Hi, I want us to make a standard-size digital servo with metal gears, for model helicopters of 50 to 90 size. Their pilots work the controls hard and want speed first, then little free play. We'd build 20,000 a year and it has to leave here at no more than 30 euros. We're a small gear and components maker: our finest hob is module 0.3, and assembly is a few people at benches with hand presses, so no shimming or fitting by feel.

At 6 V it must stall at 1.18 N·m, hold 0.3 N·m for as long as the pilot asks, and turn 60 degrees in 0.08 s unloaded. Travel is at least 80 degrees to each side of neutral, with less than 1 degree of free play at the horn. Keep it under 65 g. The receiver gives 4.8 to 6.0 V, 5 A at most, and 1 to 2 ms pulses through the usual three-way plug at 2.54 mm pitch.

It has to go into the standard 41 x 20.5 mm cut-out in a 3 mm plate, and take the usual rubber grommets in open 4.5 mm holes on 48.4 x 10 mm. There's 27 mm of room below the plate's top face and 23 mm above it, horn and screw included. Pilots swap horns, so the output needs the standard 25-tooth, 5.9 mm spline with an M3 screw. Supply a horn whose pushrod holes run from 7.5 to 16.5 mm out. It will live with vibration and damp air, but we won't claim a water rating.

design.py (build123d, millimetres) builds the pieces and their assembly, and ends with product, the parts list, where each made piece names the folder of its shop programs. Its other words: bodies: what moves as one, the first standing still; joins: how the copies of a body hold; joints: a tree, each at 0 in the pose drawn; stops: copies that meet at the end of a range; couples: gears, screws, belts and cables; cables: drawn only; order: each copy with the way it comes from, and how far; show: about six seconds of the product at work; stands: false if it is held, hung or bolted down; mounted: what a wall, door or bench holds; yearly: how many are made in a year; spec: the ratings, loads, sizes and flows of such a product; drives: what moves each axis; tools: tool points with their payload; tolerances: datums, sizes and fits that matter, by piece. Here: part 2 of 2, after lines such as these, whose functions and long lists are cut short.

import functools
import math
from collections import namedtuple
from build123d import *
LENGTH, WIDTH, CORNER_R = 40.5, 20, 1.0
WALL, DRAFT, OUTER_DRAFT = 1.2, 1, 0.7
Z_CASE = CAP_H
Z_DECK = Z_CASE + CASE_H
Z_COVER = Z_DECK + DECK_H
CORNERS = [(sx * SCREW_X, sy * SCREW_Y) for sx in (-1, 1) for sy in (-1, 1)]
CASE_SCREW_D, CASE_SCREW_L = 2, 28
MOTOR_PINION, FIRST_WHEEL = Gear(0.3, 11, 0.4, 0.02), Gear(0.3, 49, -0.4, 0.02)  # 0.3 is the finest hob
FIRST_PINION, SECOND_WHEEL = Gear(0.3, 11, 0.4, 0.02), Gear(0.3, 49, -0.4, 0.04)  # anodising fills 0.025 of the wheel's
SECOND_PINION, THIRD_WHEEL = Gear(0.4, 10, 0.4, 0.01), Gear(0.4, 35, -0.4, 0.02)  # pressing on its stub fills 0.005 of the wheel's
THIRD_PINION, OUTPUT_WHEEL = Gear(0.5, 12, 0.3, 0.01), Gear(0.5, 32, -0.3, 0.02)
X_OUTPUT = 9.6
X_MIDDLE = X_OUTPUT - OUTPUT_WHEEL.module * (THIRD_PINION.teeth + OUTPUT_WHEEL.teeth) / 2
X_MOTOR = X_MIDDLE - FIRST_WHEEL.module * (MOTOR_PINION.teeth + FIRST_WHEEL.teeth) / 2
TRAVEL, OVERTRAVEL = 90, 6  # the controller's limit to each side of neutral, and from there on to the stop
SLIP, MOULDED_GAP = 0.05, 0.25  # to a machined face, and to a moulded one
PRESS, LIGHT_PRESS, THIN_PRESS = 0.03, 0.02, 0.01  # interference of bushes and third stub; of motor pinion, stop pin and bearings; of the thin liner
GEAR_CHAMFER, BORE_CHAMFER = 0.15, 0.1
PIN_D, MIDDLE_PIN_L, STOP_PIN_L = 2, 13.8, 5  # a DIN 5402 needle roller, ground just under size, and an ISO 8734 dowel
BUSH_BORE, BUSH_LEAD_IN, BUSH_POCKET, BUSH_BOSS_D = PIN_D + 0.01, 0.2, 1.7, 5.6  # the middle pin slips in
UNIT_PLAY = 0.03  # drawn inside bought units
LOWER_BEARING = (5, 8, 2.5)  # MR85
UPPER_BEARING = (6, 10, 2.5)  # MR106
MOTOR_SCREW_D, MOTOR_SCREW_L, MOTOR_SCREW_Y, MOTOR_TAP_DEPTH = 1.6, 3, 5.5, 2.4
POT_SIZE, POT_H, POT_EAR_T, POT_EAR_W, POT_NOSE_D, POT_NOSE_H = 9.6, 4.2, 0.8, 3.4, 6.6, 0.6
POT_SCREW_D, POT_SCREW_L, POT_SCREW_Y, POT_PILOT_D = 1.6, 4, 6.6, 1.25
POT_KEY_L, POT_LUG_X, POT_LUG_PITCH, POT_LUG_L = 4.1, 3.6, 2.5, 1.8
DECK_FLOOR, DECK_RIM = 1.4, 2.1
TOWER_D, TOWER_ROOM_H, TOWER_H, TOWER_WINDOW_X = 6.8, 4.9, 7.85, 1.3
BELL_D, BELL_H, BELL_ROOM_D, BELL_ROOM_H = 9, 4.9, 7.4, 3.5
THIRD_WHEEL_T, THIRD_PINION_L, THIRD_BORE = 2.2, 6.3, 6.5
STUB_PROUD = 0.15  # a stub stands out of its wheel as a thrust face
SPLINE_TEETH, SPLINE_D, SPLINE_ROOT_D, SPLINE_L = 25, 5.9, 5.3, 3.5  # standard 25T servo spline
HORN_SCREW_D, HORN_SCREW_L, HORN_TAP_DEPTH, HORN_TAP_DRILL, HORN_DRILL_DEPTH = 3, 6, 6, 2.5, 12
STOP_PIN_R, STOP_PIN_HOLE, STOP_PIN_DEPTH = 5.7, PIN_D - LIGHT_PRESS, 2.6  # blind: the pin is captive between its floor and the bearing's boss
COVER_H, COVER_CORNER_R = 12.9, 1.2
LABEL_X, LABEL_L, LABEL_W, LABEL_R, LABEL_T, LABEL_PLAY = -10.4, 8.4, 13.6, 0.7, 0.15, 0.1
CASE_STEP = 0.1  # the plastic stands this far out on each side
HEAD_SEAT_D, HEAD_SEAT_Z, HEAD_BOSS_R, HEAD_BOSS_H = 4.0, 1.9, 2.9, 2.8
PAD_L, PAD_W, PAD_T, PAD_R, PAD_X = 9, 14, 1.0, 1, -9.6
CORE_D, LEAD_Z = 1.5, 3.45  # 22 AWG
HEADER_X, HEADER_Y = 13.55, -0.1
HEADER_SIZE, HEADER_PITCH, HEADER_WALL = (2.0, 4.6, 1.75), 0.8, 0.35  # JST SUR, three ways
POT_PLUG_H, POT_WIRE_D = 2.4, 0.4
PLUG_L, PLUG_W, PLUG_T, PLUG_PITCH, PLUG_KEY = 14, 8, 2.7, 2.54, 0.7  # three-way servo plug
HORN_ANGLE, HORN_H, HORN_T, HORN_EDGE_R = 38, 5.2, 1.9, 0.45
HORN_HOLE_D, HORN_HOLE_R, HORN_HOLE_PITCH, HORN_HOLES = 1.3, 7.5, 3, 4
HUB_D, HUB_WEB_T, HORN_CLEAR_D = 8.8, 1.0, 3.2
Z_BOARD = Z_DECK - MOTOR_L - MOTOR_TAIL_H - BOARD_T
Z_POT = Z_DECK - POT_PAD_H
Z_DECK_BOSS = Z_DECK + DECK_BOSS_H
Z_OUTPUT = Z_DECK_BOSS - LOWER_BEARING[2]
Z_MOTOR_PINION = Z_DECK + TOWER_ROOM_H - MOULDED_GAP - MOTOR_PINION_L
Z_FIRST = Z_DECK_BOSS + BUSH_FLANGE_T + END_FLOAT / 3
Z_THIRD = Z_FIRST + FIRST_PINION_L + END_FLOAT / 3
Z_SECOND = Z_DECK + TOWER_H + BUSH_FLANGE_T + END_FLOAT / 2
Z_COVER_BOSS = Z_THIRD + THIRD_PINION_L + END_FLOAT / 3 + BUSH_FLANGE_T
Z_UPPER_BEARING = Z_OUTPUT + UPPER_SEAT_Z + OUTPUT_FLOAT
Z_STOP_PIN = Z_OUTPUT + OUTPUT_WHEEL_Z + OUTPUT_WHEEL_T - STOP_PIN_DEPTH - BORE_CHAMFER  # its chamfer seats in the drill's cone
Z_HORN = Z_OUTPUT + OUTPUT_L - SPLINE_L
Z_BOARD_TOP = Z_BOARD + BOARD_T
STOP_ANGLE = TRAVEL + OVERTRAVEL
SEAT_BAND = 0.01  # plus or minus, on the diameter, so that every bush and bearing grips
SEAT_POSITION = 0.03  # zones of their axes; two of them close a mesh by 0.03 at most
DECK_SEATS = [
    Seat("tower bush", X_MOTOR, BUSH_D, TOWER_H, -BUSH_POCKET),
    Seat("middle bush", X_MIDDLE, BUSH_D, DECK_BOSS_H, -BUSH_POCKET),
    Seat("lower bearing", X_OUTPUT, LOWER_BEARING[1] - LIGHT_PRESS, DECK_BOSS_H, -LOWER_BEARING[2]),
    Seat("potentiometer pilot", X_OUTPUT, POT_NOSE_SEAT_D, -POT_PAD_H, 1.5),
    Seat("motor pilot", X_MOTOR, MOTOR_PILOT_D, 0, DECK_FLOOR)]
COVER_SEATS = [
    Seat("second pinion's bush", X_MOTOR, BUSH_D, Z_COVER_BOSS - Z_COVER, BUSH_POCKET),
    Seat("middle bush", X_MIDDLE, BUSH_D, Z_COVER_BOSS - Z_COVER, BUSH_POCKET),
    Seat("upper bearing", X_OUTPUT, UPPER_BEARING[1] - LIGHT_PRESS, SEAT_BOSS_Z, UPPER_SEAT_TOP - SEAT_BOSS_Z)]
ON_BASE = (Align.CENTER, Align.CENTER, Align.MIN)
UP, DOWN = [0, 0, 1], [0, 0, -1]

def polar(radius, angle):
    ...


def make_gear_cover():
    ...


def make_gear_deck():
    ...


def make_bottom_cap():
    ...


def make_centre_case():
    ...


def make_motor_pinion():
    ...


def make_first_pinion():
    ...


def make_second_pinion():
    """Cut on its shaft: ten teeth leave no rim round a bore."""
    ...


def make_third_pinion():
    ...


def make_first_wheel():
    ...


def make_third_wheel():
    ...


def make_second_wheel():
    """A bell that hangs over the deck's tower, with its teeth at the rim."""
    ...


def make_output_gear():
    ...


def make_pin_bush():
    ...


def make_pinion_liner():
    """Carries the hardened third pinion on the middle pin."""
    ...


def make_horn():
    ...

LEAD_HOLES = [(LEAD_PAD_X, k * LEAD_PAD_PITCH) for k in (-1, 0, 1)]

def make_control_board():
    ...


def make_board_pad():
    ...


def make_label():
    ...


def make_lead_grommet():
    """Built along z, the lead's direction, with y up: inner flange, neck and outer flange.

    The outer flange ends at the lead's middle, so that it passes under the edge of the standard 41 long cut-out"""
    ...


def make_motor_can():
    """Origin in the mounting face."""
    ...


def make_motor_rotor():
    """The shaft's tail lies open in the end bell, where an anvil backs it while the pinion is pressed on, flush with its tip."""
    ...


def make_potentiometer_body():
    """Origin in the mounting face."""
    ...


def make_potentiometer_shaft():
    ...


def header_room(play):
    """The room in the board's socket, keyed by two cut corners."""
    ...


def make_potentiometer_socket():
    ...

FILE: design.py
def make_potentiometer_plug():
    """Origin in its nose; the collar above the socket is its grip."""
    nose_l = HEADER_SIZE[2] - HEADER_WALL
    with BuildPart() as plug:
        extrude(header_room(-LIGHT_PRESS), nose_l)
        chamfer(plug.faces().sort_by(Axis.Z)[0].edges(), BORE_CHAMFER)
        with Locations((0, 0, nose_l)):
            Box(*HEADER_SIZE[:2], POT_PLUG_H - nose_l, align=ON_BASE)
        with Locations((0, 0, POT_PLUG_H)), GridLocations(0, HEADER_PITCH, 1, 3):
            Hole(POT_WIRE_D / 2 + SLIP, POT_PLUG_H - nose_l)
    return plug.part


def inner_ring(bore, outside, width):
    with BuildPart() as ring:
        Cylinder(bore / 2 + 0.14 * (outside - bore), width, align=ON_BASE)
        Hole(bore / 2)
        chamfer(ring.edges().filter_by(GeomType.CIRCLE).group_by(SortBy.RADIUS)[0], 0.1)
    return ring.part


def outer_ring(bore, outside, width):
    """With its balls and cage, which lie below the faces."""
    band = 0.14 * (outside - bore)
    with BuildPart() as ring:
        Cylinder(outside / 2, width, align=ON_BASE)
        chamfer(ring.edges().filter_by(GeomType.CIRCLE), 0.1)
        Hole(bore / 2 + band + UNIT_PLAY)
        with Locations((0, 0, 0), (0, 0, width)):
            Cylinder(outside / 2 - band, 0.4, mode=Mode.SUBTRACT)
    return ring.part


def ground_pin(length):
    with BuildPart() as pin:
        Cylinder(PIN_D / 2, length, align=ON_BASE)
        chamfer(pin.edges().filter_by(GeomType.CIRCLE), PIN_D / 10)
    return pin.part


def pan_screw(d, length, head_d, head_h, tapping=False):
    """Cross-recess pan head; the origin is in the face that bears."""
    r, point_r, point_l = d / 2, *((0.1 * d, 0.8 * d) if tapping else (0.38 * d, 0.12 * d))
    with BuildPart() as screw:
        with BuildSketch(Plane.XZ):
            with BuildLine():
                Polyline((0.3 * head_d, head_h), (0, head_h), (0, -length), (point_r, -length), (r, point_l - length), (r, 0),
                         (head_d / 2, 0), (head_d / 2, 0.45 * head_h))
                ThreePointArc((head_d / 2, 0.45 * head_h), (0.42 * head_d, 0.79 * head_h), (0.3 * head_d, head_h))
            make_face()
        revolve(axis=Axis.Z)
        for plane in (Plane.XZ, Plane.YZ):
            with BuildSketch(plane):
                Polygon((-0.28 * head_d, head_h), (-0.08 * head_d, 0.25 * head_h), (0.08 * head_d, 0.25 * head_h), (0.28 * head_d, head_h), align=None)
            extrude(amount=0.065 * head_d, both=True, mode=Mode.SUBTRACT)
    return screw.part


def make_servo_plug():
    """Lies along +x from the end where the lead enters; two bevels key it."""
    with BuildPart() as plug:
        with BuildSketch(Plane.YZ) as section:
            Rectangle(PLUG_W, PLUG_T, align=(Align.CENTER, Align.MIN))
            chamfer(section.vertices().group_by(Axis.Y)[-1], PLUG_KEY)
        extrude(amount=PLUG_L)
        with Locations((0, 0, PLUG_T / 2)), GridLocations(0, PLUG_PITCH, 1, 3):
            Box(4, 1.7, 1.7, mode=Mode.SUBTRACT)
            with Locations((PLUG_L, 0, 0)):
                Box(12, 0.9, 0.9, mode=Mode.SUBTRACT)
    return plug.part


# ======== Lead, 200 long: out of the grommet, down to the bench and round to the plug ========
PLUG_AT = (72, -12.3)
LEAD_WAY = [  # x, y, z, heading and twist of its middle core
    (LENGTH / 2 - WALL, 0, LEAD_Z, 0, 0), (LENGTH / 2 + 4, 0, LEAD_Z, 0, 0), (34, 0.7, 3.7, 0, 0), (48, 0.1, 2.6, -2, 15), (64, 0, 2.5, 2, 30),
    (95, 2, CORE_D / 2, 0, 0), (128, 2, CORE_D / 2, 0, 0), (139, -9, CORE_D / 2, -90, 0), (128, -20, CORE_D / 2, 180, 0),
    (PLUG_AT[0] + 10, PLUG_AT[1], PLUG_T / 2, 180, 0)]


def lead_core(k):
    """Points and directions of core k (-1 brown, 0 red, 1 orange) of the flat lead."""
    way = [["case", [*LEAD_HOLES[k + 1], Z_BOARD_TOP + CORE_D / 2], [1, 0, 0]]]
    for x, y, z, heading, twist in LEAD_WAY:
        across = Vector(0, k * CORE_D, 0).rotate(Axis.X, twist).rotate(Axis.Z, heading)
        way.append(["case", [*(Vector(x, y, z) + across)], [*polar(1, math.radians(heading)), 0]])
    return way + [["case", [PLUG_AT[0] - 1.9, PLUG_AT[1] - k * PLUG_PITCH, PLUG_T / 2], [-1, 0, 0]]]


LOOP_R, LOOP_X = 1.5, 2.5


def pot_wire(k):
    """From the lug through a slack loop to the plug, so that the deck can be held clear of the bay while that is pushed in."""
    lug_x, lug_z, plug_z = X_OUTPUT + POT_LUG_X, Z_POT - POT_H - POT_LUG_L, Z_BOARD_TOP + HEADER_WALL + POT_PLUG_H
    upper, lower, y = lug_z - LOOP_R, plug_z + LOOP_R, HEADER_Y + k * HEADER_PITCH
    way = [([lug_x, k * POT_LUG_PITCH, lug_z], DOWN), ([lug_x - LOOP_R, k * POT_LUG_PITCH, upper], [-1, 0, 0]), ([LOOP_X, y, upper], [-1, 0, 0]),
           ([LOOP_X - (upper - lower) / 2, y, (upper + lower) / 2], DOWN), ([LOOP_X, y, lower], [1, 0, 0]),
           ([HEADER_X - LOOP_R, y, lower], [1, 0, 0]), ([HEADER_X, y, plug_z], DOWN)]
    return [["case", point, heading] for point, heading in way]


if __name__ == "__main__":
    FLIP = (180, 0, 0)
    bush = make_pin_bush()
    case_screw = pan_screw(CASE_SCREW_D, CASE_SCREW_L, 3.8, 1.66, tapping=True)
    pot_screw = pan_screw(POT_SCREW_D, POT_SCREW_L, 3.0, 1.33, tapping=True)
    motor_screw = pan_screw(MOTOR_SCREW_D, MOTOR_SCREW_L, 3.2, 1.3)
    assembly = Compound(children=[
        Location((0, 0, 0)) * make_bottom_cap(),  # Bottom cap-1
        Location((0, 0, Z_CASE)) * make_centre_case(),  # Centre case-1
        Location((0, 0, Z_DECK)) * make_gear_deck(),  # Gear deck-1
        Location((0, 0, Z_COVER)) * make_gear_cover(),  # Gear cover-1
        Location((LABEL_X, 0, Z_COVER + COVER_H - LABEL_T)) * make_label(),  # Label-1
        *[Location((x, y, HEAD_SEAT_Z), FLIP) * case_screw for x, y in CORNERS],  # Case screw
        Location((X_MOTOR, 0, Z_DECK)) * make_motor_can(),  # Motor can-1
        Location((X_MOTOR, 0, Z_DECK)) * make_motor_rotor(),  # Motor rotor-1
        *[Location((X_MOTOR, side * MOTOR_SCREW_Y, Z_DECK + DECK_FLOOR)) * motor_screw for side in (-1, 1)],  # Motor screw
        Location((X_MOTOR, 0, Z_MOTOR_PINION)) * make_motor_pinion(),  # Motor pinion-1
        Location((X_MIDDLE, 0, Z_DECK_BOSS), FLIP) * bush,  # Pin bush-1
        Location((X_MIDDLE, 0, Z_COVER_BOSS)) * bush,  # Pin bush-2
        Location((X_MOTOR, 0, Z_COVER_BOSS)) * bush,  # Pin bush-3
        Location((X_MOTOR, 0, Z_DECK + TOWER_H), FLIP) * bush,  # Pin bush-4
        Location((X_MIDDLE, 0, Z_DECK_BOSS - BUSH_POCKET)) * ground_pin(MIDDLE_PIN_L),  # Middle pin-1
        Location((X_MIDDLE, 0, Z_FIRST)) * make_first_wheel(),  # First wheel-1
        Location((X_MIDDLE, 0, Z_FIRST)) * make_first_pinion(),  # First pinion-1
        Location((X_MOTOR, 0, Z_SECOND + STUB_PROUD - BELL_ROOM_H)) * make_second_wheel(),  # Second wheel-1
        Location((X_MOTOR, 0, Z_SECOND)) * make_second_pinion(),  # Second pinion-1
        Location((X_MIDDLE, 0, Z_THIRD + THIRD_PINION_L - STUB_PROUD - THIRD_WHEEL_T)) * make_third_wheel(),  # Third wheel-1
        Location((X_MIDDLE, 0, Z_THIRD + THIRD_PINION_L), (180, 0, 180 / THIRD_PINION.teeth)) * make_third_pinion(),  # Third pinion-1
        Location((X_MIDDLE, 0, Z_THIRD)) * make_pinion_liner(),  # Pinion liner-1
        Location((X_OUTPUT, 0, Z_OUTPUT)) * make_output_gear(),  # Output gear-1
        Location((X_OUTPUT + STOP_PIN_R, 0, Z_STOP_PIN)) * ground_pin(STOP_PIN_L),  # Stop pin-1
        Location((X_OUTPUT, 0, Z_OUTPUT)) * inner_ring(*LOWER_BEARING),  # Lower bearing inner ring-1
        Location((X_OUTPUT, 0, Z_OUTPUT)) * outer_ring(*LOWER_BEARING),  # Lower bearing outer ring-1
        Location((X_OUTPUT, 0, Z_UPPER_BEARING)) * inner_ring(*UPPER_BEARING),  # Upper bearing inner ring-1
        Location((X_OUTPUT, 0, Z_UPPER_BEARING)) * outer_ring(*UPPER_BEARING),  # Upper bearing outer ring-1
        Location((X_OUTPUT, 0, Z_HORN), HORN_ANGLE) * make_horn(),  # Horn-1
        Location((X_OUTPUT, 0, Z_HORN + SPLINE_L + HUB_WEB_T), HORN_ANGLE) * pan_screw(HORN_SCREW_D, HORN_SCREW_L, 5.6, 2.4),  # Horn screw-1
        Location((X_OUTPUT, 0, Z_POT)) * make_potentiometer_body(),  # Potentiometer body-1
        Location((X_OUTPUT, 0, Z_POT)) * make_potentiometer_shaft(),  # Potentiometer shaft-1
        *[Location((X_OUTPUT, side * POT_SCREW_Y, Z_POT - POT_EAR_T), FLIP) * pot_screw for side in (-1, 1)],  # Potentiometer screw
        Location((0, 0, Z_BOARD)) * make_control_board(),  # Control board-1
        Location((HEADER_X, HEADER_Y, Z_BOARD_TOP)) * make_potentiometer_socket(),  # Potentiometer socket-1
        Location((HEADER_X, HEADER_Y, Z_BOARD_TOP + HEADER_WALL)) * make_potentiometer_plug(),  # Potentiometer plug-1
        Location((PAD_X, 0, WALL)) * make_board_pad(),  # Board pad-1
        Location(Plane.YZ.offset(LENGTH / 2 - WALL - 2 * CASE_STEP)) * Location((0, LEAD_Z, 0)) * make_lead_grommet(),  # Lead grommet-1
        Location((*PLUG_AT, 0), 180) * make_servo_plug(),  # Servo plug-1
    ])

STALL_NM = 1.18
REACH = HORN_HOLE_R + (HORN_HOLES - 1) * HORN_HOLE_PITCH
OUTER_HOLE = [*(Vector(polar(REACH, math.radians(HORN_ANGLE))) + Vector(X_OUTPUT, 0, Z_HORN + HORN_H - HORN_T / 2))]
MOTOR = "coreless DC motor 16 x 17, 6 V, 0.9 ohm, 26700 rpm, 14 mNm stall, shaft open at the tail"
POTENTIOMETER = "servo potentiometer 5 k, 220 degrees, split and flatted 3 mm shaft"
MR85, MR106 = "ball bearing MR85ZZ 5 x 8 x 2.5", "ball bearing MR106 6 x 10 x 2.5"
BLACK = "#2b2c2a plastic"
CASE_RESIN = "PBT-GF30"  # doesn't swell in damp air, so the centre distances hold
TITANIUM = "titanium grade 2"  # first wheel: 475 MPa on its flanks at stall, 240 at the rated torque
WHEEL_ALLOY = "aluminium 7075-T6"  # second wheel, hard anodised: 780 MPa on its flanks at stall, where it bears 900, and 390 at the rated torque
PINION_STEEL = "alloy steel 42CrMo4"  # first pinion, cut as sold, at 30 HRC, where its flanks endure 700 MPa; its bore is too small to grind
BRONZE = "phosphor bronze"  # hard-drawn; bushes and liner
# The last two pinions and wheels: at stall 1550 MPa on the flanks and 480 at the roots, where the case bears 2400 and 860.
GEAR_STEEL, CASE_HRC = "case-hardening steel 16MnCr5", 60


def hard_pin(kind, length):
    return {"bought": f"{kind} {PIN_D} x {length}, hardened and ground", "material": "bearing steel 100Cr6", "finish": "steel",
            "grams": round(0.00785 * math.pi * PIN_D ** 2 / 4 * length, 2)}


def spur(follows, drive, small, large, between):
    return {"follows": follows, "drive": drive, "ratio": -large.teeth / small.teeth, "between": between}


def seat_limits(seat):
    return {"at": [seat.x, 0, seat.mouth + seat.depth / 2], "d": seat.d, "size": [-SEAT_BAND, SEAT_BAND], "position": SEAT_POSITION}


product = {
    "name": "Digital helicopter servo, standard size",
    "yearly": 20000,
    "pieces": {
        "Bottom cap": {"folder": "bottom_cap", "material": "PA6-GF30", "finish": BLACK},
        "Centre case": {"folder": "centre_case", "material": "aluminium 6063-T6", "finish": "anodised aluminium"},
        "Gear deck": {"folder": "gear_deck", "material": CASE_RESIN, "finish": BLACK},
        "Gear cover": {"folder": "gear_cover", "material": CASE_RESIN, "finish": BLACK},
        "Label": {"folder": "label", "material": "PET", "finish": "#0c0c0c plastic"},
        "Horn": {"folder": "horn", "material": "PA6", "finish": "#e6e6e2 plastic"},
        "Motor pinion": {"folder": "motor_pinion", "material": "brass C360", "finish": "brass"},
        "Pin bush": {"folder": "pin_bush", "material": BRONZE, "finish": "bronze"},
        "First wheel": {"folder": "first_wheel", "material": TITANIUM, "finish": "titanium"},
        "Second wheel": {"folder": "second_wheel", "material": WHEEL_ALLOY, "finish": "anodised aluminium"},
        "Third wheel": {"folder": "third_wheel", "material": GEAR_STEEL, "finish": "steel"},
        "Output gear": {"folder": "output_gear", "material": GEAR_STEEL, "finish": "steel"},
        "First pinion": {"folder": "first_pinion", "material": PINION_STEEL, "finish": "steel"},
        "Second pinion": {"folder": "second_pinion", "material": GEAR_STEEL, "finish": "steel"},
        "Third pinion": {"folder": "third_pinion", "material": GEAR_STEEL, "finish": "steel"},
        "Pinion liner": {"folder": "pinion_liner", "material": BRONZE, "finish": "bronze"},
        "Control board": {"folder": "control_board", "material": "FR4", "finish": "red"},
        "Board pad": {"folder": "board_pad", "material": "foam", "finish": "dark grey foam"},
        "Lead grommet": {"folder": "lead_grommet", "material": "rubber NBR", "finish": "black rubber"},
        "Motor can": {"bought": MOTOR, "material": "steel", "finish": "nickel", "grams": 14.5,
                      "threads": [{"male": False, "d": MOTOR_SCREW_D, "pitch": 0.35, "from": [0, y, 0], "to": [0, y, -MOTOR_TAP_DEPTH]}
                                  for y in (-MOTOR_SCREW_Y, MOTOR_SCREW_Y)]},
        "Motor rotor": {"bought": MOTOR, "material": "steel", "finish": "steel", "grams": 0.5},
        "Potentiometer body": {"bought": POTENTIOMETER, "material": "PBT-GF30", "finish": "dark grey plastic", "grams": 0.9},
        "Potentiometer shaft": {"bought": POTENTIOMETER, "material": "brass", "finish": "brass", "grams": 0.4},
        "Potentiometer socket": {"bought": "socket JST BM03B-SURS-TF, 3-way keyed, 0.8 pitch, top entry",
                                 "material": "PA6", "finish": "white plastic", "grams": 0.03},
        "Potentiometer plug": {"bought": "plug JST 03SUR-32S, 3-way keyed, on the potentiometer's leads",
                               "material": "PA6", "finish": "white plastic", "grams": 0.02},
        "Lower bearing inner ring": {"bought": MR85, "material": "bearing steel 100Cr6", "finish": "steel", "grams": 0.1},
        "Lower bearing outer ring": {"bought": MR85, "material": "bearing steel 100Cr6", "finish": "steel", "grams": 0.25},
        "Upper bearing inner ring": {"bought": MR106, "material": "bearing steel 100Cr6", "finish": "steel", "grams": 0.2},
        "Upper bearing outer ring": {"bought": MR106, "material": "bearing steel 100Cr6", "finish": "steel", "grams": 0.35},
        "Middle pin": hard_pin("needle roller DIN 5402", MIDDLE_PIN_L),
        "Stop pin": hard_pin("dowel pin ISO 8734", STOP_PIN_L),
        "Case screw": {"bought": f"TAPPING {CASE_SCREW_D}x{CASE_SCREW_L}", "finish": "blackened steel"},
        "Potentiometer screw": {"bought": f"TAPPING {POT_SCREW_D}x{POT_SCREW_L}"},
        # The motor screws and the horn screw have a thread-locking patch, which isn't drawn
        "Motor screw": {"bought": f"ISO7045 M{MOTOR_SCREW_D}x{MOTOR_SCREW_L}"},
        "Horn screw": {"bought": f"ISO7045 M{HORN_SCREW_D}x{HORN_SCREW_L}", "finish": "blackened steel"},
        "Servo plug": {"bought": "servo plug, 3-way keyed, 2.54 pitch, 5 A peak", "material": "PA6", "finish": "black plastic", "grams": 0.5},
    },
    "bodies": {
        "case": ["Gear deck-1"],
        "output": ["Output gear-1", "Stop pin-1", "Lower bearing inner ring-1", "Upper bearing inner ring-1", "Potentiometer shaft-1", "Horn-1", "Horn screw-1"],
        "third gear": ["Third wheel-1", "Third pinion-1", "Pinion liner-1"],
        "second gear": ["Second wheel-1", "Second pinion-1"],
        "first gear": ["First wheel-1", "First pinion-1"],
        "rotor": ["Motor rotor-1", "Motor pinion-1"],
    },
    "joins": [
        ["Motor pinion-1", "Motor rotor-1", "press"],
        ["Pinion liner-1", "Third pinion-1", "press"],
        *[[f"{gear} pinion-1", f"{gear} wheel-1", "press"] for gear in ("First", "Second", "Third")],
        ["Stop pin-1", "Output gear-1", "press"],
        ["Potentiometer shaft-1", "Output gear-1", "press"],  # a spring fit, which comes apart by hand
        *[[part, "Gear deck-1", "press"] for part in ("Pin bush-1", "Pin bush-4", "Lower bearing outer ring-1")],
        *[[part, "Gear cover-1", "press"] for part in ("Pin bush-2", "Pin bush-3", "Upper bearing outer ring-1")],
        *[["Control board-1", part, "solder"] for part in ("Motor can-1", "Potentiometer socket-1")],
        ["Potentiometer plug-1", "Potentiometer socket-1", "press"],  # held by its contacts, and comes apart by hand
        ["Board pad-1", "Bottom cap-1", "glue"],
        ["Label-1", "Gear cover-1", "glue"],
    ],
    "joints": [
        {"name": "output", "type": "hinge", "on": "case", "moves": "output", "at": [X_OUTPUT, 0, Z_HORN], "axis": UP, "range": [-TRAVEL, TRAVEL]},
        {"name": "third gear", "type": "hinge", "on": "case", "moves": "third gear", "at": [X_MIDDLE, 0, Z_THIRD], "axis": UP},
        {"name": "second gear", "type": "hinge", "on": "case", "moves": "second gear", "at": [X_MOTOR, 0, Z_SECOND], "axis": UP},
        {"name": "first gear", "type": "hinge", "on": "case", "moves": "first gear", "at": [X_MIDDLE, 0, Z_FIRST], "axis": UP},
        {"name": "rotor", "type": "hinge", "on": "case", "moves": "rotor", "at": [X_MOTOR, 0, Z_DECK], "axis": UP},
    ],
    "stops": [{"joint": "output", "at": end, "between": ["Stop pin-1", "Gear cover-1"]} for end in (-STOP_ANGLE, STOP_ANGLE)],
    # Teeth and pins run in grease, which isn't drawn
    "couples": [
        spur("third gear", "output", THIRD_PINION, OUTPUT_WHEEL, ["Third pinion-1", "Output gear-1"]),
        spur("second gear", "third gear", SECOND_PINION, THIRD_WHEEL, ["Second pinion-1", "Third wheel-1"]),
        spur("first gear", "second gear", FIRST_PINION, SECOND_WHEEL, ["First pinion-1", "Second wheel-1"]),
        spur("rotor", "first gear", MOTOR_PINION, FIRST_WHEEL, ["Motor pinion-1", "First wheel-1"]),
    ],
    # 10.3 mN m (4.9 A, the controller's cap) x 185.2 x 64% = 1.22 N m at stall; 26,700 rpm / 185.2 = 144 rpm, or 60 degrees in 0.07 s, where 0.08 is asked
    "drives": [{"joint": "output", "by": ["Motor can-1", "Motor rotor-1"], "rated": 0.3, "peak": STALL_NM, "speed": 750, "brake": False}],
    "tools": [{"on": "Horn-1", "payload_kg": 1.8, "at": OUTER_HOLE}],
    # Rails: +6V (4.8 to 6.0 V, 4.9 A at stall, 5 A at most) comes from the receiver by the red core and returns by the brown one;
    #   +3V3 (15 mA) comes from regulator U2 and feeds controller U1 and the potentiometer.
    # Motor: bridge Q1 to Q4, through its two terminals, which are soldered into the board at M1.
    # Motor current: shunt R8 in the bridge's return, through a fast filter to the amplifier and comparator in U1, which end every pulse at 4.9 A and after 0.5 s hold 1.4 A.
    # Potentiometer: three wires and a keyed plug to socket J2, its wiper to U1's converter. Command pulses: orange core, J1, input filter, U1.
    # There is no brake and no stop button: the bridge shorts the motor, and pulling the plug cuts the drive.
    "cables": [
        *[{"d": CORE_D, "finish": f"{colour} plastic", "through": lead_core(k)} for k, colour in ((-1, "#4a3a2c"), (0, "#c8283a"), (1, "#f09a50"))],
        *[{"d": POT_WIRE_D, "finish": f"{colour} plastic", "through": pot_wire(k)} for k, colour in ((-1, "red"), (0, "white"), (1, "black"))],
    ],
    "order": [
        {"put": ["Bottom cap-1"]},
        {"put": ["Board pad-1"], "from": UP, "travel": 8},
        {"group": "electrics", "steps": [
            {"put": ["Control board-1"]},
            {"put": ["Potentiometer socket-1"], "from": UP, "travel": 5},
            {"group": "motor", "steps": [{"put": ["Motor can-1", "Motor rotor-1"]}, {"put": ["Motor pinion-1"], "from": UP, "travel": 8}]},
            {"put": ["@motor"], "from": UP, "travel": 8}]},
        {"put": ["@electrics"], "from": UP, "travel": 10},  # the cap's walls locate the board, and so clock the motor before that is screwed fast
        # Grommet and plug are on the lead before it is soldered, and come with the board
        {"put": ["Lead grommet-1"], "from": UP, "travel": 8},
        {"put": ["Servo plug-1"], "from": UP, "travel": 5},
        {"put": ["Centre case-1"], "from": UP, "travel": 25},
        {"put": ["Potentiometer plug-1"], "from": UP, "travel": 20},  # through the open bay, with the deck held beside it
        {"group": "deck", "steps": [
            {"put": ["Gear deck-1"]},
            {"put": ["Pin bush-1", "Pin bush-4"], "from": UP, "travel": 10},
            {"put": ["Lower bearing inner ring-1", "Lower bearing outer ring-1"], "from": UP, "travel": 8},
            {"put": ["Potentiometer body-1", "Potentiometer shaft-1"], "from": DOWN, "travel": 10},
            {"put": ["Potentiometer screw-1", "Potentiometer screw-2"], "from": DOWN, "travel": 10}]},
        {"put": ["@deck"], "from": UP, "travel": 15},
        {"put": ["Motor screw-1", "Motor screw-2"], "from": UP, "travel": 15},
        {"group": "first gear", "steps": [{"put": ["First wheel-1"]}, {"put": ["First pinion-1"], "from": UP, "travel": 6}]},
        {"put": ["@first gear"], "path": [[1.5, 0, 0], [0, 0, 15]]},
        {"put": ["Middle pin-1"], "from": UP, "travel": 18},
        {"group": "second gear", "steps": [{"put": ["Second wheel-1"]}, {"put": ["Second pinion-1"], "from": UP, "travel": 8}]},
        {"put": ["@second gear"], "from": UP, "travel": 15},
        {"group": "output gear", "steps": [{"put": ["Output gear-1"]}, {"put": ["Stop pin-1"], "from": UP, "travel": 18}]},
        {"put": ["@output gear"], "from": UP, "travel": 18},  # it meshes with nothing yet, so it is turned freely until the flat finds its land
        {"group": "third gear", "steps": [{"put": ["Third wheel-1"]}, {"put": ["Third pinion-1"], "from": DOWN, "travel": 6},
                                          {"put": ["Pinion liner-1"], "from": UP, "travel": 10}]},
        {"put": ["@third gear"], "from": UP, "travel": 18},
        {"group": "cover", "steps": [
            {"put": ["Gear cover-1"]},
            {"put": ["Pin bush-2", "Pin bush-3"], "from": DOWN, "travel": 15},
            {"put": ["Upper bearing inner ring-1", "Upper bearing outer ring-1"], "from": DOWN, "travel": 16}]},
        {"put": ["@cover"], "from": UP, "travel": 22},
        {"put": [f"Case screw-{n}" for n in range(1, 5)], "from": DOWN, "travel": 32},
        {"put": ["Label-1"], "from": UP, "travel": 8},
        {"put": ["Horn-1"], "from": UP, "travel": 8},
        {"put": ["Horn screw-1"], "from": UP, "travel": 10},
    ],
    "show": [{"move": {"output": angle}, "seconds": seconds} for angle, seconds in ((60, 1), (-60, 1.4), (85, 1.4), (-85, 1.6), (0, 1))],
    "tolerances": {name: {"features": [seat_limits(seat) for seat in seats if "pilot" not in seat.name]}
                   for name, seats in (("Gear deck", DECK_SEATS), ("Gear cover", COVER_SEATS))},
    "stands": False,
    "mounted": ["Gear cover-1"],  # screwed into the airframe by its ears
    "spec": {"grams": 61, "volts": 6, "loads": [
        {"joint": "output", "newton_metres": STALL_NM},
        {"on": "Horn-1", "newtons": round(1000 * STALL_NM / REACH), "way": [*polar(1, math.radians(HORN_ANGLE + 90)), 0], "at": OUTER_HOLE}]},
}
